A maker of radio-controlled racing cars needs a brushless high-voltage steering servo for its ready-built cars and its spares shelf. Drivers steer without pause, run in wet dirt and hold the wheels against kerbs. The servo must drop into the standard bay, take the buyer's own horn and run straight from a two-cell lithium pack. The buyer reopens the price every year, so the first price must leave room to fall without any change of fit.

The maker produces small gears and precision metal parts. Its finest gear cutter is module 0.3 and its smallest reamer is 2 mm.

| Need | Target or limit |
|---|---|
| Volume | 20,000 a year |
| Price ex works | 55 EUR at most |
| Speed at 8.4 V | 60° in 0.06 s |
| Stall torque at 8.4 V | 2.16 N m |
| Lasting pull | 3.6 kg on a 20 mm horn |
| Travel | ±90°, with no harm if driven past it |
| Supply | 6.0 to 8.4 V through a three-contact servo plug, 2.54 mm pitch, 5 A at most |
| Bay | body 40 × 20 mm; 4.5 mm grommet holes on 49 × 10 mm, open at the ends; 32 mm free below the mounting face |
| Room | 60 mm long including the cable exit but not the free lead, 50 mm high to the shaft's top |
| Horn | 60 vee teeth, 5.9 mm across, 4.5 mm long with their run-out; M2.5 screw |
| Mass | 95 g at most |
| Surroundings | −10 to 60 °C, splashes, mud and dust |
| Substances | RoHS |

## Design

**What the horn asks of the motor**

60° in 0.06 s is 1,000°/s, or 167 rpm. At stall, a 20 mm horn pulls 2.16 / 0.020 = 108 N. The lasting pull is 3.6 × 9.81 × 0.020 = 0.71 N m, a third of stall.

A 20 mm body with walls takes a motor 17 mm across. The bought one gives 1.225 mN m per ampere and turns at about 61,900 rpm at 8.4 V. I limit its windings to 7.7 A, which gives 9.43 mN m. If the greased train passes 63% at worst, stall needs at least 2.16 / (0.00943 × 0.63) = 364:1. Speed allows at most 61,900 / 167 = 371:1. The ratio has to land between them.

**Folding 367:1 into the bay**

The output gear fills the body's width. At module 0.4, 42 teeth make it 17.24 mm across in a 17.8 mm room. A 43rd tooth would leave 0.08 mm a side. With a 12-tooth pinion, this mesh gives 3.5:1.

| Choice | Option | At the brief's limits | Result |
|---|---|---|---|
| Train | Three meshes | The other two need 10.2:1 each: 82 teeth on 8, a 24.6 mm wheel | Too wide |
| Train | Four meshes in a row | Motor 36.3 mm from the output | Outside the body |
| Train | Four meshes, folded | Motor 18.9 mm from the output | Chosen |
| Case | Aluminium milled from solid | About 43 cm³ of block for 15 cm³ of case | Loses on price |
| Case | Zinc casting | A 40 g case becomes about 99 g | Too heavy |
| Case | Glass-filled nylon | Conducts too little of the motor's heat | Loses |
| Case | Cast aluminium, milled where it matters | Dies are shared by 20,000 a year | Chosen |

The train is 46/8 × 47/11 × 47/11 × 42/12 = 367.4:1. The first and third gears share a 2 mm centre pin. The second is a stepped gear over a hollow-footed post, which carries its lower bush above the motor pinion. The fast meshes use module 0.3, the finest available.

**Teeth and pins that survive a stall**

At stall the output teeth carry 2.16 / 0.0084 = 257 N. I estimate a flank pressure near 1,900 MPa, still to be tested. Pure titanium would be lighter but is too soft, so every gear is 16MnCr5 with a 60 HRC case.

The same load bends the centre pin between its bushes to about 900 MPa, so that pin is a hardened needle roller. The second pinion is solid, with its own 1.99 mm pivots: a 2 mm bore would leave only 0.43 mm under teeth that carry 97 N. The first pinion runs with so thin a rim, but at a quarter of that load.

Each compound pinion has its teeth turned down to stubs, which press 0.02 mm tight into a matching hole in its wheel. The teeth themselves carry the torque, and no key is needed.

**Output shaft, bearings and stop**

Two 6 × 10 × 2.5 mm bearings stand 12.7 mm apart. With the horn pulling the worst way at the shaft's top, the upper one carries 108 × 21.15 / 12.7 + 274 × 6.73 / 12.7 = 325 N. That is about 1.5 times its static rating. The shaft turns slowly, and the controller cuts the current to a third after two seconds of stall, but neither keeps dents out of the races. A bearing with a higher static rating must go in before release.

A 2.5 mm dowel in the output gear meets the ends of a track in the lid at ±95°. At stall it pushes with 2.16 / 0.0058 = 372 N. The upper bearing's way in cuts into the track's ends and leaves 1.75 × 2.05 mm of contact, so the casting bears 104 MPa.

**Getting heat out and keeping water out**

The lasting duty takes about 1.9 A rms: 1.9² × 0.45 ohm = 1.6 W in the motor, and some 2.5 W with the board. I estimate 23 K of case warming. The motor sits in heat-sink paste in a 17.1 mm pocket. A pedestal in the cover presses a pad, squeezed to 0.75 mm, against the board. At 3 W/m K over 46 mm², it passes heat at 5.4 K/W.

Nitrile rings seal both case joints and the shaft. A silicone boot grips the three cores. It ends 27 mm from the middle, inside the ears' 27.2 mm.

**Pieces and how they are made**

| Piece | Material | Process, and what it asks |
|---|---|---|
| Three case sections | Aluminium A380 | Die-cast with 3° draft; seats and upright sides milled; painted, since this alloy does not anodise decoratively |
| Output shaft | 16MnCr5 | Turned, hobbed, spline shaped (needs a tool finer than module 0.3), case-hardened, journals ground |
| Three wheels | 16MnCr5 | Turned, broached, hobbed, case-hardened |
| Four pinions | 16MnCr5 | Turned, hobbed, case-hardened; bearing ends of the three compound pinions ground; the motor pinion's 1 mm bore needs a smaller reamer than the present 2 mm |
| Four bushes | Phosphor bronze | Turned and reamed |
| Cable boot | Silicone | Moulded round a stepped blade |
| Pad; label | Silicone; PET | Die-cut |
| Board | FR4 | Four layers |

Bought parts are the motor with Hall sensors, potentiometer, bearings, pins, thrust washer, seals, screws, tie and plug. The potentiometer's sprung key enters the shaft's foot without play.

**Wires and board**

The board uses the space beside the motor and below the potentiometer. The lead enters through the boot, passes under the motor and rises into the board. A cable tie behind the boot takes any pull. Three phase wires, five Hall wires and three sensor wires are soldered. None crosses a moving joint.

**Building and opening it**

1. Press in the bushes, and press the pinions and the stop dowel into their places. Screw the motor and potentiometer into the middle case.
2. Fit the lower bearing, slide the first gear under the post, and drop in the centre pin.
3. Add the output shaft, stepped gear, washer and third gear, all greased.
4. Fit the seal, upper bearing and lid.
5. From below, lay in the second seal and fit the soldered board, boot and tie, then solder the motor wires and calibrate.
6. Close the cover with four M2 × 25 screws and stick on the label. The same screws open it for service.

**Check against the brief**

| Target | Verdict |
|---|---|
| 20,000 a year | To be proved in production; the dies and hobbed gears are chosen for it |
| 55 EUR | Not costed, and room for the yearly cuts not shown, until suppliers quote; the cast case, one steel for all gears and bought motor and bearings serve it |
| 0.06 s | To be tested; 61,900 / 367.4 = 168 rpm unloaded, but spinning up from rest adds an estimated 8 to 10 ms; if the buyer times that, the motor must be quicker |
| 2.16 N m | To be tested; 2.18 N m at 63% efficiency, a margin of 1%, so any shortfall calls for a stronger motor |
| 3.6 kg lasting | To be tested for heat at 60 °C; current fades out from 85 to 95 °C, and the board reaches 60 + 23 + 0.9 × 5.4 = 88 °C, so the current left there must be worked out |
| ±90° | Travel met, with hard stops at ±95°; running into them without harm is to be tested |
| Supply, 5 A | To be tested; 4.8 A peak expected at the plug |
| Bay | Met: 40 × 20 mm, 28.3 mm below the ears; the open-ended grommet holes, on 49 × 10 mm, are 4.5 mm at mid-height, and draft moves their edges by 0.07 mm, which soft grommets take up |
| Room | Met: 54.4 mm long, 44.8 mm high |
| Horn | Met: 60 vee teeth, 5.9 mm across, 4.5 mm long, M2.5 |
| 95 g | To be weighed; planned at 75 g, though a sum of the pieces comes nearer 82 g |
| Weather | To be tested; no sealing grade is claimed |
| RoHS | Paint goes over a chromate-free coat; suppliers' declarations to be checked |

The weak spots are still open. The upper bearing is overloaded at stall. There is no slip clutch, so a crash goes into the teeth: the buyer must say whether its cars have a servo saver, or a clutch must go in. Life under constant steering isn't shown; wear of the teeth and potentiometer has to be worked out and tested. Play at the horn is about 0.9° by estimate. Some unloaded walls are thin: 0.48 to 0.55 mm round the lower seal and 0.45 mm beside the screw heads.

design.py (build123d, millimetres) builds the pieces and their assembly, and ends with product, the parts list, where each made piece names the folder of its shop programs. Its other words: bodies: what moves as one, the first standing still; joins: how the copies of a body hold; joints: a tree, each at 0 in the pose drawn; stops: copies that meet at the end of a range; couples: gears, screws, belts and cables; cables: drawn only; order: each copy with the way it comes from, and how far; show: about six seconds of the product at work; stands: false if it is held, hung or bolted down; mounted: what a wall, door or bench holds; yearly: how many are made in a year; spec: the ratings, loads, sizes and flows of such a product; drives: what moves each axis; tools: tool points with their payload; tolerances: datums, sizes and fits that matter, by piece. Part 1 of 2:

FILE: design.py
"""Standard-size high-voltage brushless RC servo: die-cast and milled case in three sections, four spur meshes, 367:1."""
import math
from collections import namedtuple

from build123d import *


# ---- Outside. The case sections share one origin: the middle of the servo's underside.
BODY_L, BODY_W, BODY_CHAMFER = 40, 20, 1
EAR_SPAN, EAR_Z, EAR_T, EAR_CLIP = 54.4, 28.3, 2.5, 2
MOUNT_X, MOUNT_Y, MOUNT_D, MOUNT_SLOT = 49, 10, 4.5, 2  # standard servo bay, 49 x 10
SHOULDER_Z, FACET_CLIP = 36.2, 4
OUTPUT_X = 10
DECK_Z, DECK_W, DECK_CHAMFER = 38.4, 19, 0.5
DECK_POINT_X, DECK_CORNER_X, DECK_CORNER_R, DECK_POINT_R = -19.1, -16.2, 2, 5
FRAME_Z, FRAME_W, FRAME_END_X, FRAME_R = 38.8, 16.6, 0.3, 1.8
FRAME_POINT_X, FRAME_CORNER_X = -17.1, -14.7
WINDOW_X, WINDOW_L, WINDOW_W, WINDOW_R = -7.2, 13, 14.6, 1
LABEL_T, LABEL_GAP = 0.25, 0.15
RING_D, RING_FOOT_Z, RING_TOP_Z, RING_CREST_D, RING_BORE = 17, 38.7, 39.4, 14, 13.4
RING_SEGMENTS, RING_GAP, FLANK_ANGLE = 5, 1.6, 30
BOSS_D, SHAFT_HOLE_D = 11.2, 6.2
DRAFT, CAST_R = 3, 0.8  # the upright sides are milled; what stays as cast has draft, and inside the case a radius at its root
SHAFT_D, SHAFT_TOP_Z, SHAFT_CHAMFER = 6, 44.8, 0.45
SPLINE_TEETH, SPLINE_D, SPLINE_ROOT_D = 60, 5.9, 5.6
SPLINE_L, SPLINE_TAPER, SPLINE_RUN_OUT = 4.5, 0.1, 0.3  # at its foot the shaft tapers to the teeth's tips, and above that the grooves run out
SPLINE_VEE_D, SPLINE_POINT_D = 5.55, 6  # where the flanks would meet below a groove and above a tooth
HORN_THREAD, HORN_MOUTH_D = 2.5, 2.6  # M2.5 horn screw
HORN_THREAD_L, HORN_DRILL, HORN_DRILL_L, HORN_R = 6, 2.05, 7.5, 20  # HORN_R is the radius of the user's horn
BOOT_Z, BOOT_L, BOOT_COLLAR_L = 4.65, 7, 1
BOOT_ROOT, BOOT_TIP, BOOT_SLOT = (6.4, 3.4, 1), (5.2, 2.4, 0.7), (3.9, 1.2, 0.3)  # wide, high, corner radius

# ---- Gear train: 46/8 x 47/11 x 47/11 x 42/12 = 367.4
# Shift and addendum are in modules. Teeth are thinner by their backlash: most in the fast meshes, whose play the horn hardly feels
Gear = namedtuple("Gear", "module teeth shift addendum backlash")
MOTOR_PINION, FIRST_WHEEL = Gear(0.3, 8, 0.5, 0.9, 0.02), Gear(0.3, 46, -0.5, 1, 0.05)
FIRST_PINION, SECOND_WHEEL = Gear(0.3, 11, 0.5, 0.9, 0.02), Gear(0.3, 47, -0.5, 1, 0.05)
SECOND_PINION, THIRD_WHEEL = Gear(0.3, 11, 0.5, 0.9, 0.02), Gear(0.3, 47, -0.5, 1, 0.03)
THIRD_PINION, OUTPUT_GEAR = Gear(0.4, 12, 0.35, 0.9, 0.02), Gear(0.4, 42, -0.35, 0.9, 0.02)
PRESSURE_ANGLE, CASE_HRC, CASE_DEPTH = 20, 60, 0.08


def centres(pinion, wheel):
    return pinion.module * (pinion.teeth + wheel.teeth) / 2


def tip_d(gear):
    return gear.module * (gear.teeth + 2 * (gear.addendum + gear.shift))


def root_d(gear):
    return gear.module * (gear.teeth - 2.5 + 2 * gear.shift)


CENTRE_X = OUTPUT_X - centres(THIRD_PINION, OUTPUT_GEAR)
SECOND_X = CENTRE_X - centres(SECOND_PINION, THIRD_WHEEL)
MOTOR_X = CENTRE_X - centres(MOTOR_PINION, FIRST_WHEEL)
STALL_TORQUE, CURRENT_LIMIT = 2.16, 7.7  # N m at 8.4 V; A in the windings
THROW, TRAVEL, STOP_ANGLE = 62, 90, 95  # degrees each way: a transmitter's full throw, the most that the controller allows, the hard stop

# A compound gear: its pinion's underside z, the pinion's length, its stub teeth (diameter, length), the wheel's face
FIRST_Z, FIRST_L, FIRST_STUB_D, FIRST_STUB_L, FIRST_FACE = 25.1, 3.1, 3.7, 1.1, 1
SECOND_Z, SECOND_L, SECOND_STUB_D, SECOND_STUB_L, SECOND_FACE = 29.6, 5.15, 3.7, 2.5, 1.5
THIRD_Z, THIRD_L, THIRD_STUB_D, THIRD_STUB_L, THIRD_FACE = 28.4, 6.35, 5.1, 2.15, 2.1
STUB_PRESS = 0.02  # a wheel's star is centred and gripped by the ground tips of the stub teeth
FIRST_BORE, THIRD_BORE = 2.04, 2.02  # running bores on the centre pin, which close a little when their wheels are pressed on
FIRST_PILOT, SECOND_PILOT, THIRD_PILOT = 2.95, 2.95, 4.2  # drilled before the star is broached
SECOND_WHEEL_Z, DRUM_D, DRUM_BORE, DRUM_DEPTH = 26.5, 8, 6.4, 3.4  # the stepped gear's drum covers the post
MOTOR_PINION_Z, MOTOR_PINION_L, MOTOR_PINION_BORE, KNURL_RISE = 23.9, 2.5, 1, 0.04
PIN_D, CENTRE_PIN_L, PRESS, EDGE_BREAK = 2, 13.8, 0.02, 0.1
PIVOT_D, PIVOT_L = 1.99, 2  # the second pinion is cut on its shaft, whose ends run in bushes
WASHER_BORE, WASHER_D, WASHER_T = 2.1, 3, 0.2  # between the two gears on the centre pin
STOP_PIN_D, STOP_PIN_L, STOP_PIN_Z, STOP_R, STOP_PILOT = 2.5, 6, 28.75, 5.8, 2.2
OUTPUT_GEAR_Z, OUTPUT_FACE, COLLAR_D = 28.45, 3.8, 6.7
KEY_L, KEY_W, KEY_DEPTH, KEY_END_PLAY, KEY_SPRING, KEY_SLIT = 4, 2, 2.5, 0.1, 0.08, 0.5  # the split key is wider than its recess by KEY_SPRING

# ---- Bearings, bushes and seals
BEARING_D, BEARING_B, BEARING_LAND, BEARING_INNER, END_PLAY = 10, 2.5, 8.8, 7.1, 0.15  # MR106, 6 x 10 x 2.5
JOURNAL_D, RING_RELIEF_D, RING_RELIEF = SHAFT_D - 0.01, 8.6, 0.1  # both rings are a push fit by hand, and the inner one turns clear of the lid
BUSH_D, BUSH_L, BUSH_DEPTH, BUSH_BORE = 4, 2.2, 2, 2.02  # the bore closes by 0.01 in its seat
SHAFT_SEAL_CORD, SHAFT_SEAL_D, SHAFT_SEAL_H = 0.8, 7.42, 1  # a recess that the upper bearing closes: 11% squeeze, 65% filled
CASE_CORD, GROOVE_DEPTH, GROOVE_W = 0.6, 0.48, 0.8
LEAD_IN, SMALL_LEAD_IN = 0.3, 0.2

# ---- The joints of the case sections and their inside; a room is (length, width, corner clip, corner radius)
LOWER_JOINT_Z, UPPER_JOINT_Z, GEAR_DECK_Z = 6, 23, 24.9
GEAR_ROOM, SPIGOT_PLAY, GROOVE_Z = (37.8, 17.8, 5.2, 3), 0.03, 23.2
LOW_ROOF_Z, ROOF_Z, ROOF_POCKET_D, BEARING_WAY_D, STOP_TRACK_W = 32.7, 35.1, 15.4, 10.6, 2.7
POST_D, WHEEL_ROOM_D, WHEEL_ROOM_H = 5.8, 14.6, 1.6
PINION_ROOM_D, PINION_ROOM_Z = 3.6, 26.7
LOWER_ROOM, LOWER_ROOM_Z = (37.4, 17.4, 5.7, 3.2), 7
BOARD_ROOM_X, LEDGE, BOARD_ROOM_R, SENSOR_ROOF_Z = 0.6, 0.5, 3.2, 21.1
SENSOR_DECK_Z, POT_SEAT_L, POT_SEAT_W, POT_SEAT_D = 21.4, 16.6, 5.2, 10.4
LIP_H, LIP_T, LIP_PLAY, COVER_FLOOR = 0.8, 0.8, 0.05, 1
PEDESTAL_X, PEDESTAL_L, PEDESTAL_W, PEDESTAL_R, PAD_T, PAD_SQUEEZE = 6.8, 6, 8, 1.5, 1, 0.25
NOTCH_W, BOOT_SQUEEZE, BOOT_FLANGE_L, BOOT_FLANGE_W, BOOT_FLANGE_DROP, GRIP_D, GRIP_WEB = 5.4, 0.15, 2, 7.8, 2.4, 1.05, 0.6
SCREW_X, SCREW_Y, SCREW_D, SCREW_L, SCREW_HOLE = 17.5, 7.5, 2, 25, 2.2
SCREW_SEAT_D, SCREW_SEAT_Z, SCREW_THREAD_L, SCREW_DRILL, SCREW_DRILL_L = 4.1, 2.2, 5, 1.6, 6.4
UNIT_SCREW_D, UNIT_SCREW_L, UNIT_SCREW_HOLE, UNIT_SEAT_D, UNIT_SEAT_DEPTH = 1.6, 4, 1.8, 3.3, 1.7

# ---- Bought units and the board
MOTOR_D, MOTOR_L, MOTOR_Z, MOTOR_PLAY, MOTOR_SHAFT_D = 17, 15, 22, 0.1, 1
MOTOR_PILOT_D, MOTOR_PILOT_H, MOTOR_SCREW_SPAN, MOTOR_THREAD_L = 5, 0.7, 10, 3.2
MAGNET_D, MAGNET_L, AIR_GAP = 7, 9.5, 0.2
POT_D, POT_H, POT_FLANGE_T, POT_PILOT_D, POT_PILOT_H, POT_SHAFT_D = 9.8, 4.6, 1, 8, 0.7, 4
POT_SCREW_R, POT_SCREW_ANGLE, POT_TAG_X, POT_TAG_PITCH, POT_TAG_L = 6.6, 108, -3.6, 2, 0.8
BOARD_Z, BOARD_T, BOARD_PLAY = 8.6, 1, 0.2
LEAD_D, PHASE_D, SIGNAL_D = 1.2, 0.9, 0.55
LEAD_HOLE, PHASE_HOLE, SIGNAL_HOLE = 1, 1, 0.5
PHASE_ROW_X, EDGE_ROW_X, EDGE_ROW_Y, POT_ROW_Y = -7.5, -6.4, 7, 5.3  # the wires' holes in the board, from the output axis
PHASE_PITCH, LEAD_PITCH, SIGNAL_PITCH, WIRE_BEND_R, SLACK_X = 2.8, 2, 1.27, 1.8, 12
LEAD_PADS = [(EDGE_ROW_X + LEAD_PITCH * k, -EDGE_ROW_Y) for k in (2, 1, 0)]  # signal, plus, ground
PHASE_PADS = [(PHASE_ROW_X, PHASE_PITCH * k) for k in (1, 0, -1)]
HALL_PADS = [(EDGE_ROW_X + SIGNAL_PITCH * k, EDGE_ROW_Y) for k in range(5)]
POT_PADS = [(EDGE_ROW_X + SIGNAL_PITCH * k, POT_ROW_Y) for k in range(3)]
TIE_W, TIE_T, TIE_BITE, TIE_HEAD_L, TIE_HEAD_W = 1.8, 0.8, 0.1, 2.8, 3.4  # drawn tight round the lead behind the boot, it takes a pull off the board
PLUG_L, PLUG_W, PLUG_T, PLUG_PITCH, PLUG_GAP = 14, 7.9, 2.7, 2.54, 0.2  # standard JR servo plug
COIL_X, COIL_Y, COIL_R, COIL_TURNS, LEAD_BEND_R = -36, 32, 8.5, 3.5, 5  # 250 of lead, coiled behind the case

# ---- Places that follow
EAR_TOP_Z = EAR_Z + EAR_T
LOWER_BEARING_Z = GEAR_DECK_Z - BEARING_B
SHAFT_L = SHAFT_TOP_Z - LOWER_BEARING_Z
SERRATION_L = SPLINE_L - SPLINE_TAPER
SHAFT_SEAL_Z = ROOF_Z + BEARING_B + RING_RELIEF
POST_Z = SECOND_Z - BUSH_L + BUSH_DEPTH
DRUM_H = SECOND_Z + SECOND_STUB_L - SECOND_WHEEL_Z
BOARD_TOP_Z = BOARD_Z + BOARD_T
PEDESTAL_Z = BOARD_Z + PAD_SQUEEZE - PAD_T
NOTCH_Z = 2 * BOOT_Z - LOWER_JOINT_Z
TRAY_INSET = LIP_PLAY + LIP_T
COVER_WALL = (BODY_L - LOWER_ROOM[0]) / 2 + TRAY_INSET
GRIP_L = COVER_WALL + BOOT_FLANGE_L
TIE_X = GRIP_L + TIE_HEAD_W / 2 - BODY_L / 2
LABEL_Z = DECK_Z - LABEL_T
FLANK_RUN = (RING_TOP_Z - RING_FOOT_Z) * math.tan(math.radians(FLANK_ANGLE))
STOP_TRACK_ANGLE = STOP_ANGLE - 2 * math.degrees(math.asin((STOP_TRACK_W - STOP_PIN_D) / 4 / STOP_R))
CORNERS = ((1, 1), (-1, 1), (-1, -1), (1, -1))
FACET_LEAN = (FACET_CLIP - BODY_CHAMFER) / (SHOULDER_Z - EAR_TOP_Z)
FACETS = [Plane((i * (BODY_L / 2 - BODY_CHAMFER), j * BODY_W / 2, EAR_TOP_Z), z_dir=(i, j, FACET_LEAN)) for i, j in CORNERS]
CASE_SCREWS = [(i * SCREW_X, j * SCREW_Y) for i, j in CORNERS]
MOTOR_SCREWS = [(MOTOR_X, j * MOTOR_SCREW_SPAN / 2) for j in (1, -1)]
POT_SCREWS = [(OUTPUT_X + j * POT_SCREW_R * math.cos(math.radians(POT_SCREW_ANGLE)), j * POT_SCREW_R * math.sin(math.radians(POT_SCREW_ANGLE))) for j in (1, -1)]
ON_BASE = (Align.CENTER, Align.CENTER, Align.MIN)
HANGING = (Align.CENTER, Align.CENTER, Align.MAX)


# ---- Outlines
def level(z):
    return Plane.XY.offset(z)


def polar(r, degrees):
    return r * math.cos(math.radians(degrees)), r * math.sin(math.radians(degrees))


def draft_run(height, angle=DRAFT):
    return height * math.tan(math.radians(angle))


def clipped(length, width, clip, radius=0, inset=0):
    """A rectangle with its corners clipped at 45 degrees and rounded, set in by inset all round."""
    with BuildSketch() as outline:
        Rectangle(length - 2 * inset, width - 2 * inset)
        chamfer(outline.vertices(), clip - inset * (2 - math.sqrt(2)))
        if radius > max(inset, 0):
            fillet(outline.vertices(), radius - inset)
    return outline.sketch


def board_room(inset=0):
    """The lower room's half under the output shaft."""
    with BuildSketch() as outline:
        add(clipped(*LOWER_ROOM, inset))
        with Locations((BOARD_ROOM_X + inset, 0)):
            Rectangle(BODY_L, 2 * BODY_W, align=(Align.MAX, Align.CENTER), mode=Mode.SUBTRACT)
        if BOARD_ROOM_R > inset:
            fillet(outline.vertices().group_by(Axis.X)[0], BOARD_ROOM_R - inset)
    return outline.sketch


def pointed(point_x, corner_x, end_x, width, radius):
    """A panel that is square at end_x and shallowly pointed toward the boot."""
    with BuildSketch() as outline:
        Polygon((point_x, 0), (corner_x, -width / 2), (end_x, -width / 2), (end_x, width / 2), (corner_x, width / 2), align=None)
        fillet(outline.vertices().group_by(Axis.X)[1], radius)
        fillet(outline.vertices().sort_by(Axis.X)[0], DECK_POINT_R)
    return outline.sketch


def deck_outline():
    with BuildSketch() as outline:
        add(pointed(DECK_POINT_X, DECK_CORNER_X, OUTPUT_X, DECK_W, DECK_CORNER_R))
        with Locations((OUTPUT_X, 0)):
            Circle(DECK_W / 2)
    return outline.sketch


def frame_outline():
    with BuildSketch() as outline:
        add(pointed(FRAME_POINT_X, FRAME_CORNER_X, FRAME_END_X, FRAME_W, FRAME_R))
        fillet(outline.vertices().group_by(Axis.X)[-1], FRAME_R)
    return outline.sketch


def roof_pocket():
    """The milled room under the lid for the upper gears"""
    with BuildSketch() as outline:
        with Locations(((CENTRE_X + SECOND_X) / 2, 0)):
            SlotCenterToCenter(CENTRE_X - SECOND_X, ROOF_POCKET_D)
    return outline.sketch


def stop_track():
    """The upper bearing's way in, and the stop pin's curved track round it."""
    with BuildSketch() as outline:
        with Locations((OUTPUT_X, 0)):
            Circle(BEARING_WAY_D / 2)
        with BuildLine(mode=Mode.PRIVATE) as track:
            CenterArc((OUTPUT_X, 0), STOP_R, -STOP_TRACK_ANGLE, 2 * STOP_TRACK_ANGLE)
        SlotArc(track.edge(), STOP_TRACK_W)
    return outline.sketch


def pot_seat():
    """The milled seat of the potentiometer and its flange."""
    with BuildSketch() as outline:
        with Locations((OUTPUT_X, 0)):
            SlotOverall(POT_SEAT_L, POT_SEAT_W, rotation=POT_SCREW_ANGLE)
            Circle(POT_SEAT_D / 2)
    return outline.sketch


def pedestal_outline():
    with BuildSketch() as outline:
        with Locations((PEDESTAL_X, 0)):
            RectangleRounded(PEDESTAL_L, PEDESTAL_W, PEDESTAL_R)
    return outline.sketch


def ribbon_grip():
    """The boot's passage inside the case, which closes on the three cores."""
    with BuildSketch() as outline:
        with GridLocations(LEAD_D, 0, 3, 1):
            Circle(GRIP_D / 2)
        Rectangle(2 * LEAD_D, GRIP_WEB)
    return outline.sketch


def teeth(gear, outer=None, inner=None):
    """Involute teeth between the diameters inner and outer, one of them on +X."""
    top, foot, pressure = (outer or tip_d(gear)) / 2, (inner or root_d(gear)) / 2, math.radians(PRESSURE_ANGLE)
    pitch_d = gear.module * gear.teeth
    base = pitch_d / 2 * math.cos(pressure)
    thickness = gear.module * (math.pi / 2 + 2 * gear.shift * math.tan(pressure)) - gear.backlash

    def half(r):
        roll = math.acos(min(base / r, 1))
        return math.degrees(thickness / pitch_d + math.tan(pressure) - pressure - math.tan(roll) + roll)

    start, step, edges = max(base, foot), 360 / gear.teeth, []
    flank = (start, (start + top) / 2, top)
    for at in (k * step for k in range(gear.teeth)):
        edges += [Edge.make_three_point_arc(*(polar(r, at + side * half(r)) for r in flank)) for side in (-1, 1)]
        edges += [Edge.make_line(*(polar(r, at + side * half(r)) for r in (foot, start))) for side in (-1, 1) if start > foot]
        edges.append(Edge.make_three_point_arc(*(polar(top, at + side * half(top)) for side in (-1, 0, 1))))
        edges.append(Edge.make_three_point_arc(*(polar(foot, at + turn) for turn in (half(foot), step / 2, step - half(foot)))))
    face = Face(Wire(edges))
    return face if face.normal_at().Z > 0 else -face


def spline_outline(root=SPLINE_ROOT_D):
    """The serration's vee teeth, drawn out to points beyond the spline's diameter, with the grooves cut down to root."""
    step = 360 / SPLINE_TEETH
    floor = step / 2 * (root - SPLINE_VEE_D) / (SPLINE_POINT_D - SPLINE_VEE_D)
    corners = ((SPLINE_POINT_D, 0), (root, step / 2 - floor), (root, step / 2 + floor))
    with BuildSketch() as outline:
        Polygon(*(polar(d / 2, k * step + turn) for k in range(SPLINE_TEETH) for d, turn in corners), align=None)
    return outline.face()


def turned(*profile):
    """A solid of revolution about Z from (diameter, z) corners."""
    with BuildPart() as solid:
        with BuildSketch(Plane.XZ):
            Polygon(*((d / 2, z) for d, z in profile), align=None)
        revolve(axis=Axis.Z)
    return solid.part


def seat(d, depth, lead=LEAD_IN):
    """A flat-bottomed bore with a lead-in, from z = 0 along the sign of depth."""
    return turned((0, 0), (d + 2 * lead, 0), (d, math.copysign(lead, depth)), (d, depth), (0, depth))


def tapped(d, length, drill, depth):
    """A blind tapped hole with its drill's point, from z = 0 along the sign of depth."""
    point = math.copysign(drill / 2 * math.tan(math.radians(20)), depth)
    return turned((0, 0), (d, 0), (d, length), (drill, length), (drill, depth), (0, depth + point))


def drafted(outline, z0, z1, at=None, angle=DRAFT, radius=0):
    """A solid that narrows by its draft from z0 to z1, where its edge has the radius. It has the outline at z0, or at the height at."""
    with BuildPart() as solid:
        with BuildSketch(level(z0)):
            add(outline)
        extrude(amount=z1 - z0)
        draft(solid.faces().sort_by(Axis.Z)[1:-1], level(z0 if at is None else at), math.copysign(angle, z1 - z0))
        if radius:
            fillet(solid.faces().sort_by(Axis.Z, reverse=z1 < z0)[-1].edges(), radius)
    return solid.part


# ---- What stays as cast
def crown():
    """The raised deck with its label frame, ring and boss."""
    with BuildPart() as deck:
        add(drafted(deck_outline(), SHOULDER_Z, DECK_Z, at=DECK_Z - DECK_CHAMFER))
        chamfer(deck.faces().sort_by(Axis.Z)[-1].edges(), DECK_CHAMFER)
        add(drafted(frame_outline(), DECK_Z, FRAME_Z))
        with BuildSketch(mode=Mode.PRIVATE) as window:
            with Locations((WINDOW_X, 0)):
                RectangleRounded(WINDOW_L, WINDOW_W, WINDOW_R)
        add(drafted(window.sketch, FRAME_Z, LABEL_Z, at=LABEL_Z), mode=Mode.SUBTRACT)
        with Locations((OUTPUT_X, 0)):  # ring and boss
            add(turned((0, DECK_Z), (RING_D + 2 * draft_run(RING_FOOT_Z - DECK_Z), DECK_Z), (RING_D, RING_FOOT_Z), (RING_CREST_D, RING_TOP_Z), (RING_BORE, RING_TOP_Z),
                       (RING_BORE - 2 * draft_run(RING_TOP_Z - RING_FOOT_Z), RING_FOOT_Z), (BOSS_D, RING_FOOT_Z), (BOSS_D - 2 * FLANK_RUN, RING_TOP_Z), (0, RING_TOP_Z)))
        for k in range(RING_SEGMENTS):  # gaps between the segments
            way = polar(1, k * 360 / RING_SEGMENTS)
            with BuildSketch(Plane((OUTPUT_X, 0, RING_FOOT_Z), x_dir=(-way[1], way[0], 0), z_dir=(*way, 0)).offset(BOSS_D / 2 + EDGE_BREAK)):
                Polygon((-RING_GAP / 2, 0), (RING_GAP / 2, 0), (RING_GAP / 2 + FLANK_RUN, RING_TOP_Z - RING_FOOT_Z), (-RING_GAP / 2 - FLANK_RUN, RING_TOP_Z - RING_FOOT_Z), align=None)
            extrude(amount=(RING_D - BOSS_D) / 2, mode=Mode.SUBTRACT)
    return deck.part


def mounting_slots(bottom=EAR_Z):
    """The four open holes in the ears."""
    with BuildSketch() as keyhole:
        Circle(MOUNT_D / 2)
        Rectangle(MOUNT_D, MOUNT_SLOT, align=(Align.MIN, Align.CENTER))
    slot = drafted(keyhole.sketch, EAR_TOP_Z, bottom, at=EAR_Z + EAR_T / 2)
    return [Location((i * MOUNT_X / 2, j * MOUNT_Y / 2, 0), (0, 0, 90 - 90 * i)) * slot for i, j in CORNERS]


def sensor_room(bottom=BOARD_TOP_Z):
    """Room behind the board's ledge"""
    return drafted(board_room(LEDGE), bottom, SENSOR_ROOF_Z, at=BOARD_TOP_Z, radius=CAST_R)


def wire_tray(top=PEDESTAL_Z):
    """The bottom cover's room, round the pedestal that takes the board's heat"""
    with BuildPart() as room:
        add(drafted(clipped(*LOWER_ROOM, TRAY_INSET), top, COVER_FLOOR, at=LOWER_JOINT_Z + LIP_H))
        add(drafted(pedestal_outline(), COVER_FLOOR, top, at=PEDESTAL_Z), mode=Mode.SUBTRACT)
        fillet(room.faces().sort_by(Axis.Z)[0].edges(), CAST_R)
    return room.part


# ---- Case
def make_top_case():
    with BuildPart() as case:
        with BuildSketch(level(UPPER_JOINT_Z)):
            add(clipped(BODY_L, BODY_W, BODY_CHAMFER))
        extrude(amount=SHOULDER_Z - UPPER_JOINT_Z)
        for facet in FACETS:
            split(bisect_by=facet, keep=Keep.BOTTOM)
        with BuildSketch(level(EAR_Z)):  # ears
            add(clipped(EAR_SPAN, BODY_W, EAR_CLIP))
        extrude(amount=EAR_T)
        add(mounting_slots(), mode=Mode.SUBTRACT)
        add(crown())
        with BuildSketch(level(UPPER_JOINT_Z)):  # gear room
            add(clipped(*GEAR_ROOM))
        extrude(amount=LOW_ROOF_Z - UPPER_JOINT_Z, mode=Mode.SUBTRACT)
        chamfer(case.faces().sort_by(Axis.Z)[0].inner_wires()[0].edges(), LEAD_IN)
        with BuildSketch(level(LOW_ROOF_Z)):
            add(roof_pocket())
            add(stop_track())
        extrude(amount=ROOF_Z - LOW_ROOF_Z, mode=Mode.SUBTRACT)
        with Locations((OUTPUT_X, 0, ROOF_Z)):  # bearing seat and shaft hole
            add(seat(BEARING_D, BEARING_B, SMALL_LEAD_IN), mode=Mode.SUBTRACT)
            Cylinder(RING_RELIEF_D / 2, BEARING_B + RING_RELIEF, align=ON_BASE, mode=Mode.SUBTRACT)
            Cylinder(SHAFT_HOLE_D / 2, RING_TOP_Z - ROOF_Z, align=ON_BASE, mode=Mode.SUBTRACT)
        with Locations((OUTPUT_X, 0, SHAFT_SEAL_Z)):  # seal recess
            add(seat(SHAFT_SEAL_D, SHAFT_SEAL_H, SMALL_LEAD_IN), mode=Mode.SUBTRACT)
        with Locations((CENTRE_X, 0, ROOF_Z), (SECOND_X, 0, ROOF_Z)):  # bush seats
            add(seat(BUSH_D, BUSH_DEPTH), mode=Mode.SUBTRACT)
        with Locations(*((x, y, UPPER_JOINT_Z) for x, y in CASE_SCREWS)):  # M2
            add(tapped(SCREW_D, SCREW_THREAD_L, SCREW_DRILL, SCREW_DRILL_L), mode=Mode.SUBTRACT)
    return case.part


def make_middle_case():
    with BuildPart() as case:
        with BuildSketch(level(LOWER_JOINT_Z)):
            add(clipped(BODY_L, BODY_W, BODY_CHAMFER))
            with Locations(*CASE_SCREWS):
                Circle(SCREW_HOLE / 2, mode=Mode.SUBTRACT)
        extrude(amount=UPPER_JOINT_Z - LOWER_JOINT_Z)
        with BuildSketch(level(UPPER_JOINT_Z)):  # the gear deck is the top case's spigot
            add(clipped(*GEAR_ROOM, SPIGOT_PLAY))
        extrude(amount=GEAR_DECK_Z - UPPER_JOINT_Z)
        chamfer(case.faces().sort_by(Axis.Z)[-1].edges(), SMALL_LEAD_IN)
        with BuildSketch(level(GROOVE_Z)):  # seal groove
            add(clipped(*GEAR_ROOM))
            add(clipped(*GEAR_ROOM, GROOVE_DEPTH), mode=Mode.SUBTRACT)
        extrude(amount=GROOVE_W, mode=Mode.SUBTRACT)
        with Locations((SECOND_X, 0, GEAR_DECK_Z)):  # post over the motor pinion
            Cylinder(POST_D / 2, POST_Z - GEAR_DECK_Z, align=ON_BASE)
        with Locations((CENTRE_X, 0, GEAR_DECK_Z)):  # undercut for the first wheel
            Cylinder(WHEEL_ROOM_D / 2, WHEEL_ROOM_H, align=ON_BASE, mode=Mode.SUBTRACT)
        with BuildSketch(level(LOWER_JOINT_Z)):  # rebate for the lower seal
            add(clipped(*LOWER_ROOM, LIP_PLAY - GROOVE_W))
        extrude(amount=GROOVE_DEPTH, mode=Mode.SUBTRACT)
        with BuildSketch(level(LOWER_JOINT_Z)):  # room for the cover's lip
            add(clipped(*LOWER_ROOM))
        extrude(amount=LOWER_ROOM_Z - LOWER_JOINT_Z, mode=Mode.SUBTRACT)
        with BuildSketch(level(LOWER_ROOM_Z)):  # board pocket
            add(board_room())
        extrude(amount=BOARD_TOP_Z - LOWER_ROOM_Z, mode=Mode.SUBTRACT)
        add(sensor_room(), mode=Mode.SUBTRACT)
        with BuildSketch(level(BOARD_TOP_Z)):
            add(pot_seat())
        extrude(amount=SENSOR_DECK_Z - BOARD_TOP_Z, mode=Mode.SUBTRACT)
        with Locations((MOTOR_X, 0, MOTOR_Z)):  # motor pocket, pilot seat and pinion room
            Cylinder((MOTOR_D + MOTOR_PLAY) / 2, MOTOR_Z - LOWER_ROOM_Z, align=HANGING, mode=Mode.SUBTRACT)
            add(seat(MOTOR_PILOT_D, MOTOR_PILOT_H + 2 * EDGE_BREAK, SMALL_LEAD_IN), mode=Mode.SUBTRACT)
            Cylinder(PINION_ROOM_D / 2, PINION_ROOM_Z - MOTOR_Z, align=ON_BASE, mode=Mode.SUBTRACT)
        with Locations(*((x, y, GEAR_DECK_Z) for x, y in MOTOR_SCREWS)):
            CounterBoreHole(UNIT_SCREW_HOLE / 2, UNIT_SEAT_D / 2, UNIT_SEAT_DEPTH, GEAR_DECK_Z - MOTOR_Z)
        with Locations(*((x, y, GEAR_DECK_Z) for x, y in POT_SCREWS)):  # M1.6
            Cylinder(UNIT_SCREW_D / 2, GEAR_DECK_Z - SENSOR_DECK_Z, align=HANGING, mode=Mode.SUBTRACT)
        with Locations((OUTPUT_X, 0, GEAR_DECK_Z)):  # bearing seat and the sensor's pilot hole
            add(seat(BEARING_D, -BEARING_B, SMALL_LEAD_IN), mode=Mode.SUBTRACT)
            Cylinder(POT_PILOT_D / 2, GEAR_DECK_Z - SENSOR_DECK_Z, align=HANGING, mode=Mode.SUBTRACT)
        with Locations((CENTRE_X, 0, GEAR_DECK_Z), (SECOND_X, 0, POST_Z)):  # bush seats
            add(seat(BUSH_D, -BUSH_DEPTH), mode=Mode.SUBTRACT)
    return case.part


def make_bottom_cover():
    with BuildPart() as cover:
        with BuildSketch():
            add(clipped(BODY_L, BODY_W, BODY_CHAMFER))
        extrude(amount=LOWER_JOINT_Z)
        with BuildSketch(level(LOWER_JOINT_Z)):  # lip
            add(clipped(*LOWER_ROOM, LIP_PLAY))
        extrude(amount=LIP_H)
        chamfer(cover.faces().sort_by(Axis.Z)[-1].edges(), SMALL_LEAD_IN)
        add(drafted(pedestal_outline(), LOWER_JOINT_Z + LIP_H, PEDESTAL_Z, at=PEDESTAL_Z))
        add(wire_tray(), mode=Mode.SUBTRACT)
        with Locations((-BODY_L / 2, 0, NOTCH_Z)):  # notch for the boot
            Box(2 * BOOT_L, NOTCH_W, LOWER_JOINT_Z, align=ON_BASE, mode=Mode.SUBTRACT)
        with Locations(*CASE_SCREWS):
            Cylinder(SCREW_HOLE / 2, LOWER_JOINT_Z, align=ON_BASE, mode=Mode.SUBTRACT)
            Cylinder(SCREW_SEAT_D / 2, SCREW_SEAT_Z, align=ON_BASE, mode=Mode.SUBTRACT)
    return cover.part


def make_label_panel():
    with BuildPart() as panel:
        with BuildSketch():
            RectangleRounded(WINDOW_L - 2 * LABEL_GAP, WINDOW_W - 2 * LABEL_GAP, WINDOW_R - LABEL_GAP)
        extrude(amount=LABEL_T)
    return panel.part


def make_cable_boot():
    """About the middle of its seat on the case's end face; the nose points to -X."""
    with BuildPart() as boot:
        with BuildSketch(Plane.YZ.offset(-BOOT_COLLAR_L)):
            RectangleRounded(*BOOT_ROOT)
        with BuildSketch(Plane.YZ.offset(-BOOT_L)):
            RectangleRounded(*BOOT_TIP)
        loft()
        with BuildSketch(Plane.YZ.offset(-BOOT_COLLAR_L)):
            RectangleRounded(*BOOT_ROOT)
        extrude(amount=BOOT_COLLAR_L)
        with BuildSketch(Plane.YZ):  # neck in the notch
            Rectangle(NOTCH_W + 2 * BOOT_SQUEEZE, LOWER_JOINT_Z - NOTCH_Z + 2 * BOOT_SQUEEZE)
        extrude(amount=GRIP_L)
        with BuildSketch(level(-BOOT_FLANGE_DROP)):  # inner flange, shaped to the tray's end
            with Locations((BODY_L / 2, 0)):
                add(clipped(*LOWER_ROOM, TRAY_INSET + draft_run(LOWER_JOINT_Z + LIP_H - BOOT_Z)))
            Rectangle(2 * GRIP_L, BOOT_FLANGE_W, mode=Mode.INTERSECT)
        extrude(amount=BOOT_FLANGE_DROP + BOOT_ROOT[1] / 2)
        with BuildSketch(Plane.YZ):  # slot for the ribbon
            RectangleRounded(*BOOT_SLOT)
        extrude(amount=-BOOT_L, mode=Mode.SUBTRACT)
        with BuildSketch(Plane.YZ):  # seal and strain relief
            add(ribbon_grip())
        extrude(amount=GRIP_L, mode=Mode.SUBTRACT)
    return boot.part


def make_insulating_pad():
    with BuildPart() as pad:
        with BuildSketch():
            RectangleRounded(PEDESTAL_L, PEDESTAL_W, PEDESTAL_R)
        extrude(amount=PAD_T)
    return pad.part


def make_control_board():
    """About the output axis."""
    with BuildPart() as board:
        with BuildSketch():
            with Locations((-OUTPUT_X, 0)):
                add(board_room(BOARD_PLAY))
            for pads, d in ((LEAD_PADS, LEAD_HOLE), (PHASE_PADS, PHASE_HOLE), (HALL_PADS + POT_PADS, SIGNAL_HOLE)):
                with Locations(*pads):
                    Circle(d / 2, mode=Mode.SUBTRACT)
        extrude(amount=BOARD_T)
    return board.part


# ---- Drive train
def shaft_profile(stock=0):
    """The output shaft's turned outline as (diameter, z), from its foot to its top, with stock on the journals and their shoulders."""
    gear, spline, journal = OUTPUT_GEAR_Z - LOWER_BEARING_Z, SHAFT_L - SPLINE_L, JOURNAL_D + 2 * stock
    low_seat, top_seat = BEARING_B - stock, ROOF_Z - END_PLAY - LOWER_BEARING_Z + stock
    return [(journal - 2 * LEAD_IN, 0), (journal, LEAD_IN), (journal, low_seat), (COLLAR_D, low_seat), (COLLAR_D, gear), (tip_d(OUTPUT_GEAR), gear),
            (tip_d(OUTPUT_GEAR), gear + OUTPUT_FACE), (COLLAR_D, gear + OUTPUT_FACE), (COLLAR_D, top_seat), (journal, top_seat), (journal, spline),
            (SPLINE_D, SHAFT_L - SERRATION_L), (SPLINE_D, SHAFT_L - SHAFT_CHAMFER), (SPLINE_D - 2 * SHAFT_CHAMFER, SHAFT_L)]


def make_output_shaft():
    with BuildPart() as shaft:
        add(turned((0, 0), *shaft_profile(), (0, SHAFT_L)))
        for z, length, outline in ((OUTPUT_GEAR_Z - LOWER_BEARING_Z, OUTPUT_FACE, teeth(OUTPUT_GEAR, tip_d(OUTPUT_GEAR) + EDGE_BREAK)),
                                   (SHAFT_L - SERRATION_L, SERRATION_L, spline_outline())):
            with BuildSketch(level(z)):  # tooth gaps of the gear and of the spline
                Circle(BODY_W / 2)
                add(outline, mode=Mode.SUBTRACT)
            extrude(amount=length, mode=Mode.SUBTRACT)
        with Locations((0, 0, SHAFT_L - SERRATION_L)):  # the grooves run out into the plain shaft
            Cone(SPLINE_D / 2, SPLINE_VEE_D / 2, SPLINE_RUN_OUT, align=ON_BASE)
        with Locations((0, 0, SHAFT_L)):
            add(tapped(HORN_THREAD, -HORN_THREAD_L, HORN_DRILL, -HORN_DRILL_L), mode=Mode.SUBTRACT)
            Cone(0, HORN_MOUTH_D / 2, HORN_MOUTH_D / 2, align=HANGING, mode=Mode.SUBTRACT)
        with Locations((STOP_R, 0, STOP_PIN_Z - LOWER_BEARING_Z)):  # the stop pin stands on the step of its pilot hole
            Cylinder((STOP_PIN_D - PRESS) / 2, STOP_PIN_L, align=ON_BASE, mode=Mode.SUBTRACT)
            Cylinder(STOP_PILOT / 2, OUTPUT_FACE, align=HANGING, mode=Mode.SUBTRACT)
        with BuildSketch():  # keyed recess for the sensor
            SlotOverall(KEY_L + KEY_END_PLAY, KEY_W)
        extrude(amount=KEY_DEPTH, mode=Mode.SUBTRACT)
    return shaft.part


def pinion_profile(gear, length, stub_d, stub_l, stock=0, stub_stock=0):
    """A pinion's turned outline as (diameter, z), from the end with the stub teeth. The teeth stand back from its ends, so that only the core bears there."""
    core, stub_d, stub_l = root_d(gear) - EDGE_BREAK, stub_d + 2 * stub_stock, stub_l - stub_stock
    return [(core, -stock), (stub_d, SMALL_LEAD_IN), (stub_d, stub_l), (tip_d(gear), stub_l), (tip_d(gear), length - EDGE_BREAK), (core, length + stock)]


def pivot_profile(stock=0):
    """One end of the second pinion's shaft as (diameter, distance from its shoulder), from the tip."""
    d = PIVOT_D + 2 * stock
    return [(d - 2 * SMALL_LEAD_IN, PIVOT_L), (d, PIVOT_L - SMALL_LEAD_IN), (d, stock)]


def pinion(gear, length, stub_d, stub_l, bore):
    """Its teeth are turned down to stubs at z = 0, and these key it into its wheel."""
    with BuildPart() as part:
        with BuildSketch():
            add(teeth(gear, tip_d(gear) + EDGE_BREAK / 2))
        extrude(amount=length)
        add(turned((bore, 0), *pinion_profile(gear, length, stub_d, stub_l), (bore, length)), mode=Mode.INTERSECT)
    return part.part


def star(gear, stub_d, pilot):
    """The broached hole that grips a pinion's stub teeth."""
    return teeth(gear, stub_d - STUB_PRESS, pilot)


def wheel(gear, face, hole):
    with BuildPart() as part:
        with BuildSketch():
            add(teeth(gear))
            add(hole, mode=Mode.SUBTRACT)
        extrude(amount=face)
    return part.part


def make_first_pinion():
    return pinion(FIRST_PINION, FIRST_L, FIRST_STUB_D, FIRST_STUB_L, FIRST_BORE)


def make_second_pinion():
    with BuildPart() as part:
        add(pinion(SECOND_PINION, SECOND_L, SECOND_STUB_D, SECOND_STUB_L, 0))
        for shoulder, way in ((0, -1), (SECOND_L, 1)):
            add(turned(*((d, shoulder + way * out) for d, out in ((0, PIVOT_L), *pivot_profile(), (0, 0)))))
    return part.part


def make_third_pinion():
    return pinion(THIRD_PINION, THIRD_L, THIRD_STUB_D, THIRD_STUB_L, THIRD_BORE)


def make_first_wheel():
    return wheel(FIRST_WHEEL, FIRST_FACE, star(FIRST_PINION, FIRST_STUB_D, FIRST_PILOT))


def make_second_wheel():
    with BuildPart() as part:
        with BuildSketch():
            add(teeth(SECOND_WHEEL))
        extrude(amount=SECOND_FACE)
        Cylinder(DRUM_D / 2, DRUM_H, align=ON_BASE)
        Cylinder(DRUM_BORE / 2, DRUM_DEPTH, align=ON_BASE, mode=Mode.SUBTRACT)
        with BuildSketch():
            add(star(SECOND_PINION, SECOND_STUB_D, SECOND_PILOT))
        extrude(amount=DRUM_H, mode=Mode.SUBTRACT)
    return part.part


def make_third_wheel():
    return wheel(THIRD_WHEEL, THIRD_FACE, star(THIRD_PINION, THIRD_STUB_D, THIRD_PILOT))


def make_motor_pinion():
    with BuildPart() as part:
        with BuildSketch():
            add(teeth(MOTOR_PINION))
            Circle(MOTOR_PINION_BORE / 2, mode=Mode.SUBTRACT)
        extrude(amount=MOTOR_PINION_L)
    return part.part


def bush_profile():
    outer = BUSH_D + PRESS
    return [(outer - 2 * SMALL_LEAD_IN, 0), (outer, SMALL_LEAD_IN), (outer, BUSH_L - SMALL_LEAD_IN), (outer - 2 * SMALL_LEAD_IN, BUSH_L)]


def make_pin_bush():
    with BuildPart() as bush:
        add(turned((0, 0), *bush_profile(), (0, BUSH_L)))
        Cylinder(BUSH_BORE / 2, BUSH_L, align=ON_BASE, mode=Mode.SUBTRACT)
        chamfer(bush.edges().filter_by(GeomType.CIRCLE).group_by(SortBy.RADIUS)[0], SMALL_LEAD_IN)
    return bush.part


# ---- Bought parts
def make_motor_stator():
    """About the middle of its front face."""
    with BuildPart() as stator:
        Cylinder(MOTOR_D / 2, MOTOR_L, align=HANGING)
        chamfer(stator.edges().filter_by(GeomType.CIRCLE), LEAD_IN)
        Cylinder(MOTOR_PILOT_D / 2 - PRESS / 2, MOTOR_PILOT_H, align=ON_BASE)
        with Locations((0, 0, -MOTOR_L / 2)):
            Cylinder(MAGNET_D / 2 + AIR_GAP, MAGNET_L + 2 * AIR_GAP, mode=Mode.SUBTRACT)
        with Locations((0, 0, 1 - MOTOR_L)):
            Cylinder(MOTOR_SHAFT_D / 2 + PRESS, MOTOR_L, align=ON_BASE, mode=Mode.SUBTRACT)
        with GridLocations(0, MOTOR_SCREW_SPAN, 1, 2):
            Cylinder(UNIT_SCREW_D / 2, MOTOR_THREAD_L + 0.6, align=HANGING, mode=Mode.SUBTRACT)
    return stator.part


def make_motor_rotor():
    with BuildPart() as rotor:
        with Locations((0, 0, 1 - MOTOR_L)):
            Cylinder(MOTOR_SHAFT_D / 2, MOTOR_PINION_Z + MOTOR_PINION_L - MOTOR_Z + MOTOR_L - 1, align=ON_BASE)
        with Locations((0, 0, MOTOR_PINION_Z - MOTOR_Z)):  # knurled seat of the pinion
            Cylinder((MOTOR_SHAFT_D + KNURL_RISE) / 2, MOTOR_PINION_L, align=ON_BASE)
        chamfer(rotor.faces().sort_by(Axis.Z)[-1].edges(), EDGE_BREAK)
        with Locations((0, 0, -MOTOR_L / 2)):
            Cylinder(MAGNET_D / 2, MAGNET_L)
    return rotor.part


def make_potentiometer_body():
    """About the middle of its mounting face."""
    with BuildPart() as body:
        Cylinder(POT_D / 2, POT_H, align=HANGING)
        with BuildSketch():
            SlotCenterToCenter(2 * POT_SCREW_R, UNIT_SEAT_D - LEAD_IN, rotation=POT_SCREW_ANGLE)
            with PolarLocations(POT_SCREW_R, 2, POT_SCREW_ANGLE):
                Circle(UNIT_SCREW_HOLE / 2, mode=Mode.SUBTRACT)
        extrude(amount=-POT_FLANGE_T)
        Cylinder(POT_PILOT_D / 2 - PRESS, POT_PILOT_H, align=ON_BASE)
        chamfer(body.faces().sort_by(Axis.Z)[-1].edges(), LEAD_IN)
        with Locations((0, 0, 1 - POT_H)):
            Cylinder(POT_SHAFT_D / 2 + PRESS, POT_H, align=ON_BASE, mode=Mode.SUBTRACT)
        with Locations((POT_TAG_X, 0, -POT_H)):  # solder tags
            with GridLocations(0, POT_TAG_PITCH, 1, 3):
                Box(0.3, 0.9, POT_TAG_L, align=HANGING)
    return body.part


def make_potentiometer_shaft():
    with BuildPart() as shaft:
        with Locations((0, 0, 1 - POT_H)):
            Cylinder(POT_SHAFT_D / 2, POT_H - 1 + POT_PILOT_H, align=ON_BASE)
        with BuildSketch(level(POT_PILOT_H)):
            SlotOverall(KEY_L - PRESS, KEY_W + KEY_SPRING)
        extrude(amount=KEY_DEPTH)
        chamfer(shaft.faces().sort_by(Axis.Z)[-1].edges(), LEAD_IN)
        with Locations((0, 0, POT_PILOT_H)):
            Box(KEY_L, KEY_SLIT, KEY_DEPTH, align=ON_BASE, mode=Mode.SUBTRACT)
    return shaft.part


def make_bearing_outer_ring():
    with BuildPart() as ring:
        add(turned((BEARING_LAND, 0), (BEARING_D, 0), (BEARING_D, BEARING_B), (BEARING_LAND, BEARING_B), (BEARING_LAND, BEARING_B - SMALL_LEAD_IN),
                   (BEARING_INNER + EDGE_BREAK, BEARING_B - SMALL_LEAD_IN), (BEARING_INNER + EDGE_BREAK, SMALL_LEAD_IN), (BEARING_LAND, SMALL_LEAD_IN)))
        chamfer(ring.edges().filter_by(GeomType.CIRCLE).group_by(SortBy.RADIUS)[-1], 0.15)
    return ring.part


def make_bearing_inner_ring():
    with BuildPart() as ring:
        Cylinder(BEARING_INNER / 2, BEARING_B, align=ON_BASE)
        Cylinder(SHAFT_D / 2, BEARING_B, align=ON_BASE, mode=Mode.SUBTRACT)
        chamfer(ring.edges().filter_by(GeomType.CIRCLE).group_by(SortBy.RADIUS)[0], 0.15)
    return ring.part


def ground_pin(d, length):
    with BuildPart() as pin:
        Cylinder(d / 2, length, align=ON_BASE)
        chamfer(pin.edges().filter_by(GeomType.CIRCLE), EDGE_BREAK / 2)
    return pin.part


def make_centre_pin():
    return ground_pin(PIN_D, CENTRE_PIN_L)


def make_stop_pin():
    return ground_pin(STOP_PIN_D, STOP_PIN_L)

def make_thrust_washer():
    with BuildPart() as washer:
        Cylinder(WASHER_D / 2, WASHER_T, align=ON_BASE)
        Cylinder(WASHER_BORE / 2, WASHER_T, align=ON_BASE, mode=Mode.SUBTRACT)
    return washer.part


def cap_screw(d, length, head_d, key):
    with BuildPart() as screw:
        Cylinder(head_d / 2, d, align=ON_BASE)
        chamfer(screw.faces().sort_by(Axis.Z)[-1].edges(), d / 10)
        Cylinder(d / 2, length, align=HANGING)
        chamfer(screw.faces().sort_by(Axis.Z)[0].edges(), d / 10)
        with BuildSketch(level(d)):
            RegularPolygon(key / 2, 6, major_radius=False)
        extrude(amount=-0.55 * d, mode=Mode.SUBTRACT)
    return screw.part


def make_case_screw():
    return cap_screw(SCREW_D, SCREW_L, 3.8, 1.5)


def make_unit_screw():
    return cap_screw(UNIT_SCREW_D, UNIT_SCREW_L, 3, 1.5)


def case_seal(outline):
    """A round cord stretched along an outline."""
    path = outline.face().outer_wire()
    with BuildPart() as seal:
        with BuildSketch(Plane(path @ 0, z_dir=path % 0)):
            Circle(CASE_CORD / 2)
        sweep(path=path)
    return seal.part


def make_upper_case_seal():
    return case_seal(clipped(*GEAR_ROOM, GROOVE_DEPTH / 2))


def make_lower_case_seal():
    return case_seal(clipped(*LOWER_ROOM, LIP_PLAY - CASE_CORD / 2))


def make_shaft_seal():
    with BuildPart() as seal:
        Torus((JOURNAL_D + SHAFT_SEAL_D) / 4, SHAFT_SEAL_CORD / 2)
    return seal.part


def make_cable_tie():
    """Closed round the three cores, which run along X, with its tail cut off."""
    wide, high = 3 * LEAD_D - 2 * TIE_BITE, LEAD_D - 2 * TIE_BITE
    with BuildPart() as tie:
        with BuildSketch(Plane.YZ):
            SlotOverall(wide + 2 * TIE_T, high + 2 * TIE_T)
        extrude(amount=TIE_W / 2, both=True)
        with Locations((0, (wide + TIE_HEAD_L) / 2, 0)):
            Box(TIE_HEAD_W, TIE_HEAD_L, TIE_HEAD_W)
        with BuildSketch(Plane.YZ):
            SlotOverall(wide, high)
        extrude(amount=TIE_HEAD_W, both=True, mode=Mode.SUBTRACT)
    return tie.part


def make_servo_plug():
    """From its cable end along +X; two bevelled edges key it."""
    with BuildPart() as plug:
        Box(PLUG_L, PLUG_W, PLUG_T, align=(Align.MIN, Align.CENTER, Align.MIN))
        chamfer(plug.edges().filter_by(Axis.X).group_by(Axis.Z)[-1], 0.6)
        with Locations((PLUG_L, 0, PLUG_T / 2)):
            with GridLocations(0, PLUG_PITCH, 1, 3):
                Box(PLUG_L, 1, 1, mode=Mode.SUBTRACT)
        with Locations((PLUG_L / 2, 0, PLUG_T)):  # windows of the contacts' barbs
            with GridLocations(0, PLUG_PITCH, 1, 3):
                Box(3, 1.3, 1, mode=Mode.SUBTRACT)
    return plug.part


# ---- Mesh phases
def meshed(gear, angle, toward, mate):
    """How far the mate, which lies in the direction toward, is turned so that the teeth interlock."""
    return (toward + 180 - (180 - gear.teeth * (toward - angle)) / mate.teeth) % (360 / mate.teeth)


THIRD_ANGLE = meshed(OUTPUT_GEAR, 0, 180, THIRD_PINION)
SECOND_ANGLE = meshed(THIRD_WHEEL, THIRD_ANGLE, 180, SECOND_PINION)
FIRST_ANGLE = meshed(SECOND_WHEEL, SECOND_ANGLE, 0, FIRST_PINION)
MOTOR_ANGLE = meshed(FIRST_WHEEL, FIRST_ANGLE, 180, MOTOR_PINION)

# ---- Wiring
PLUG_AT = (-(BODY_L + PLUG_W) / 2 - PLUG_GAP, BODY_W / 2, 0)
UP, DOWN, FORWARD, BACK, AWAY, NEAR = [0, 0, 1], [0, 0, -1], [1, 0, 0], [-1, 0, 0], [0, 1, 0], [0, -1, 0]


def wire(d, colour, *points):
    return {"d": d, "finish": f"{colour} plastic", "through": [["case", [round(v, 2) for v in at], [round(v, 3) for v in way]] for at, way in points]}


def lead_core(side, pad):
    """From the board, along the tray's wall, under the motor, through the tie and the boot, and round the coil to the plug."""
    y, tip, x, low = side * LEAD_D, -BODY_L / 2 - BOOT_L, OUTPUT_X + pad[0], BOOT_Z - (side + 1) * LEAD_D
    quarters = round(4 * COIL_TURNS)
    points = [((x, pad[1], BOARD_Z), DOWN), ((x - BOARD_Z + low, pad[1], low), BACK), ((TIE_X + TIE_HEAD_W / 2, y, BOOT_Z), BACK), ((tip, y, BOOT_Z), BACK),
              ((tip - LEAD_BEND_R + y, LEAD_BEND_R, BOOT_Z), AWAY)]
    for k in range(quarters + 1):
        u, v = polar(COIL_R - y, 180 - 90 * k)
        points.append(((COIL_X + u, COIL_Y + v, BOOT_Z - (BOOT_Z - LEAD_D / 2) * k / quarters), (*polar(1, 90 - 90 * k), 0)))
    return wire(LEAD_D, "black", *points, ((PLUG_AT[0] - side * PLUG_PITCH, PLUG_AT[1], PLUG_T / 2), NEAR))


def motor_wire(d, colour, start, pad, bend):
    """From the motor's back, down and across in bends of the given radius, and up into the board."""
    back, x = MOTOR_Z - MOTOR_L, OUTPUT_X + pad[0]
    return wire(d, colour, ((*start, back), DOWN), ((start[0] + bend, start[1], back - bend), FORWARD), ((x - bend, pad[1], back - bend), FORWARD),
                ((x, pad[1], back), UP), ((x, pad[1], BOARD_Z), UP))


def sensor_wire(side, pad, colour):
    """From a tag of the potentiometer to the board, in a loop that lets the board come out for soldering."""
    x, y, tag = OUTPUT_X + POT_TAG_X, side * POT_TAG_PITCH, SENSOR_DECK_Z - POT_H - POT_TAG_L
    out, back = tag - WIRE_BEND_R, BOARD_TOP_Z + WIRE_BEND_R + (1 - side) * SIGNAL_D
    turn = (pad[1] - y) / 2
    return wire(SIGNAL_D, colour, ((x, y, tag), DOWN), ((x + WIRE_BEND_R, y, out), FORWARD), ((SLACK_X, y, out), FORWARD), ((SLACK_X + turn, y + turn, (out + back) / 2), AWAY),
                ((SLACK_X, pad[1], back), BACK), ((OUTPUT_X + pad[0] + back - BOARD_TOP_Z, pad[1], back), BACK), ((OUTPUT_X + pad[0], pad[1], BOARD_TOP_Z), DOWN))


if __name__ == "__main__":
    bush, unit_screw, case_screw = make_pin_bush(), make_unit_screw(), make_case_screw()
    outer_ring, inner_ring = make_bearing_outer_ring(), make_bearing_inner_ring()
    assembly = Compound(children=[
        Location((0, 0, 0)) * make_middle_case(),  # Middle case-1
        Location((0, 0, 0)) * make_top_case(),  # Top case-1
        Location((0, 0, 0)) * make_bottom_cover(),  # Bottom cover-1
        Location((WINDOW_X, 0, LABEL_Z)) * make_label_panel(),  # Label panel-1
        Location((-BODY_L / 2, 0, BOOT_Z)) * make_cable_boot(),  # Cable boot-1
        Location((PEDESTAL_X, 0, PEDESTAL_Z)) * make_insulating_pad(),  # Insulating pad-1
        Location((OUTPUT_X, 0, BOARD_Z)) * make_control_board(),  # Control board-1
        Location((OUTPUT_X, 0, LOWER_BEARING_Z)) * make_output_shaft(),  # Output shaft-1
        Location((CENTRE_X, 0, THIRD_Z + THIRD_L), (0, 0, THIRD_ANGLE)) * Rot(X=180) * make_third_pinion(),  # Third pinion-1
        Location((CENTRE_X, 0, THIRD_Z + THIRD_L - THIRD_STUB_L), (0, 0, THIRD_ANGLE)) * make_third_wheel(),  # Third wheel-1
        Location((SECOND_X, 0, SECOND_Z), (0, 0, SECOND_ANGLE)) * make_second_pinion(),  # Second pinion-1
        Location((SECOND_X, 0, SECOND_WHEEL_Z), (0, 0, SECOND_ANGLE)) * make_second_wheel(),  # Second wheel-1
        Location((CENTRE_X, 0, FIRST_Z), (0, 0, FIRST_ANGLE)) * make_first_pinion(),  # First pinion-1
        Location((CENTRE_X, 0, FIRST_Z + FIRST_STUB_L - FIRST_FACE), (0, 0, FIRST_ANGLE)) * make_first_wheel(),  # First wheel-1
        Location((MOTOR_X, 0, MOTOR_PINION_Z), (0, 0, MOTOR_ANGLE)) * make_motor_pinion(),  # Motor pinion-1
        *[Location((x, 0, z - BUSH_DEPTH)) * bush for x, z in ((CENTRE_X, GEAR_DECK_Z), (SECOND_X, POST_Z))],  # Pin bush
        *[Location((x, 0, ROOF_Z + BUSH_DEPTH - BUSH_L)) * bush for x in (CENTRE_X, SECOND_X)],  # Pin bush
        Location((CENTRE_X, 0, GEAR_DECK_Z - BUSH_DEPTH)) * make_centre_pin(),  # Centre pin-1
        Location((CENTRE_X, 0, FIRST_Z + FIRST_L)) * make_thrust_washer(),  # Thrust washer-1
        Location((OUTPUT_X + STOP_R, 0, STOP_PIN_Z)) * make_stop_pin(),  # Stop pin-1
        *[Location((OUTPUT_X, 0, z)) * outer_ring for z in (LOWER_BEARING_Z, ROOF_Z)],  # Bearing outer ring
        *[Location((OUTPUT_X, 0, z)) * inner_ring for z in (LOWER_BEARING_Z, ROOF_Z)],  # Bearing inner ring
        Location((MOTOR_X, 0, MOTOR_Z)) * make_motor_stator(),  # Motor stator-1
        Location((MOTOR_X, 0, MOTOR_Z)) * make_motor_rotor(),  # Motor rotor-1
        Location((OUTPUT_X, 0, SENSOR_DECK_Z)) * make_potentiometer_body(),  # Potentiometer body-1
        Location((OUTPUT_X, 0, SENSOR_DECK_Z)) * make_potentiometer_shaft(),  # Potentiometer shaft-1
        *[Location((x, y, GEAR_DECK_Z - UNIT_SEAT_DEPTH)) * unit_screw for x, y in MOTOR_SCREWS],  # Unit screw, thread lock
        *[Location((x, y, SENSOR_DECK_Z - POT_FLANGE_T), (180, 0, 0)) * unit_screw for x, y in POT_SCREWS],  # Unit screw, thread lock
        *[Location((x, y, SCREW_SEAT_Z), (180, 0, 0)) * case_screw for x, y in CASE_SCREWS],  # Case screw, thread lock
        Location((0, 0, GROOVE_Z + GROOVE_W / 2)) * make_upper_case_seal(),  # Upper case seal-1
        Location((0, 0, LOWER_JOINT_Z + GROOVE_DEPTH / 2)) * make_lower_case_seal(),  # Lower case seal-1
        Location((OUTPUT_X, 0, SHAFT_SEAL_Z + SHAFT_SEAL_H / 2)) * make_shaft_seal(),  # Shaft seal-1
        Location((TIE_X, 0, BOOT_Z)) * make_cable_tie(),  # Cable tie-1
        Location(PLUG_AT, (0, 0, -90)) * make_servo_plug(),  # Servo plug-1
    ])

MOTOR = "brushless inner-rotor motor 17 x 15 with slotted stator, Hall sensors and knurled shaft end, 8.4 V 12 W, 7800 rpm/V, 0.45 ohm, 9.4 mN m peak"
POTENTIOMETER = "servo potentiometer 5k linear, 220 deg, shaft with a sprung split key"
BEARING = "ball bearing MR106 6 x 10 x 2.5"
DIE_CAST = {"material": "aluminium A380", "finish": "black paint"}  # chromate-free conversion coat and black electrocoat; seats and joint faces are masked
# All teeth have a case of 60 HRC, whose flanks bear 2400 MPa at a stall and 1500 for good; the output mesh has 1900 and 1100, the others less.
GEAR_STEEL = {"material": "case-hardening steel 16MnCr5", "finish": "steel"}
HARDENED = {"material": "hardened steel, 60 HRC", "finish": "ground steel"}
NITRILE = {"material": "rubber NBR", "finish": "black rubber"}


def thread(d, pitch, at, z0, z1):
    return {"male": False, "d": d, "pitch": pitch, "from": [*at, z0], "to": [*at, z1]}


def put(copies, way, travel):
    return {"put": copies, "from": way, "travel": travel}


def fit(x, z, size):
    """A round face through the point x, z."""
    return {"at": [x, 0, z], "size": size, "position": 0.03}


def end(x, z, within=0.02):
    """A level face through the point x, z, which sets an end play."""
    return {"at": [x, 0, z], "place": within}


def flanks(inset, z):
    """The four sides of the spigot or of its seat, which line up the bearings and pins."""
    return [{"at": [i * (GEAR_ROOM[0] / 2 - inset), j * (GEAR_ROOM[1] / 2 - inset), z], "place": 0.012} for i, j in ((0, 1), (0, -1), (1, 0), (-1, 0))]


def gear_joint(name, x, z):
    return {"name": name, "type": "hinge", "on": "case", "moves": name, "at": [x, 0, z], "axis": UP}


def mesh(follows, drive, small, large, between):
    return {"follows": follows, "drive": drive, "ratio": -large.teeth / small.teeth, "between": between}


product = {
    "name": "High-voltage brushless RC servo, standard size",
    "yearly": 20000,
    "pieces": {
        "Top case": {"folder": "top_case", **DIE_CAST},
        "Middle case": {"folder": "middle_case", **DIE_CAST},
        "Bottom cover": {"folder": "bottom_cover", **DIE_CAST},
        "Label panel": {"folder": "label_panel", "material": "PET", "finish": "white plastic"},
        "Cable boot": {"folder": "cable_boot", "material": "silicone", "finish": "black rubber"},
        "Insulating pad": {"folder": "insulating_pad", "material": "silicone", "finish": "light blue rubber"},  # filled with ceramic to conduct 3 W/m K
        "Control board": {"folder": "control_board", "material": "FR4", "finish": "green plastic"},
        "Output shaft": {"folder": "output_shaft", **GEAR_STEEL, "finish": "nickel"},
        "Third pinion": {"folder": "third_pinion", **GEAR_STEEL},
        "Third wheel": {"folder": "third_wheel", **GEAR_STEEL},
        "Second pinion": {"folder": "second_pinion", **GEAR_STEEL},
        "Second wheel": {"folder": "second_wheel", **GEAR_STEEL},
        "First pinion": {"folder": "first_pinion", **GEAR_STEEL},
        "First wheel": {"folder": "first_wheel", **GEAR_STEEL},
        "Motor pinion": {"folder": "motor_pinion", **GEAR_STEEL},
        "Pin bush": {"folder": "pin_bush", "material": "phosphor bronze", "finish": "bronze"},
        "Centre pin": {"bought": "hardened needle roller 2 x 13.8 G2, DIN 5402", **HARDENED, "grams": 0.35},
        "Thrust washer": {"bought": "bronze thrust washer 2.1 x 3 x 0.2", "material": "phosphor bronze", "finish": "bronze", "grams": 0.006},
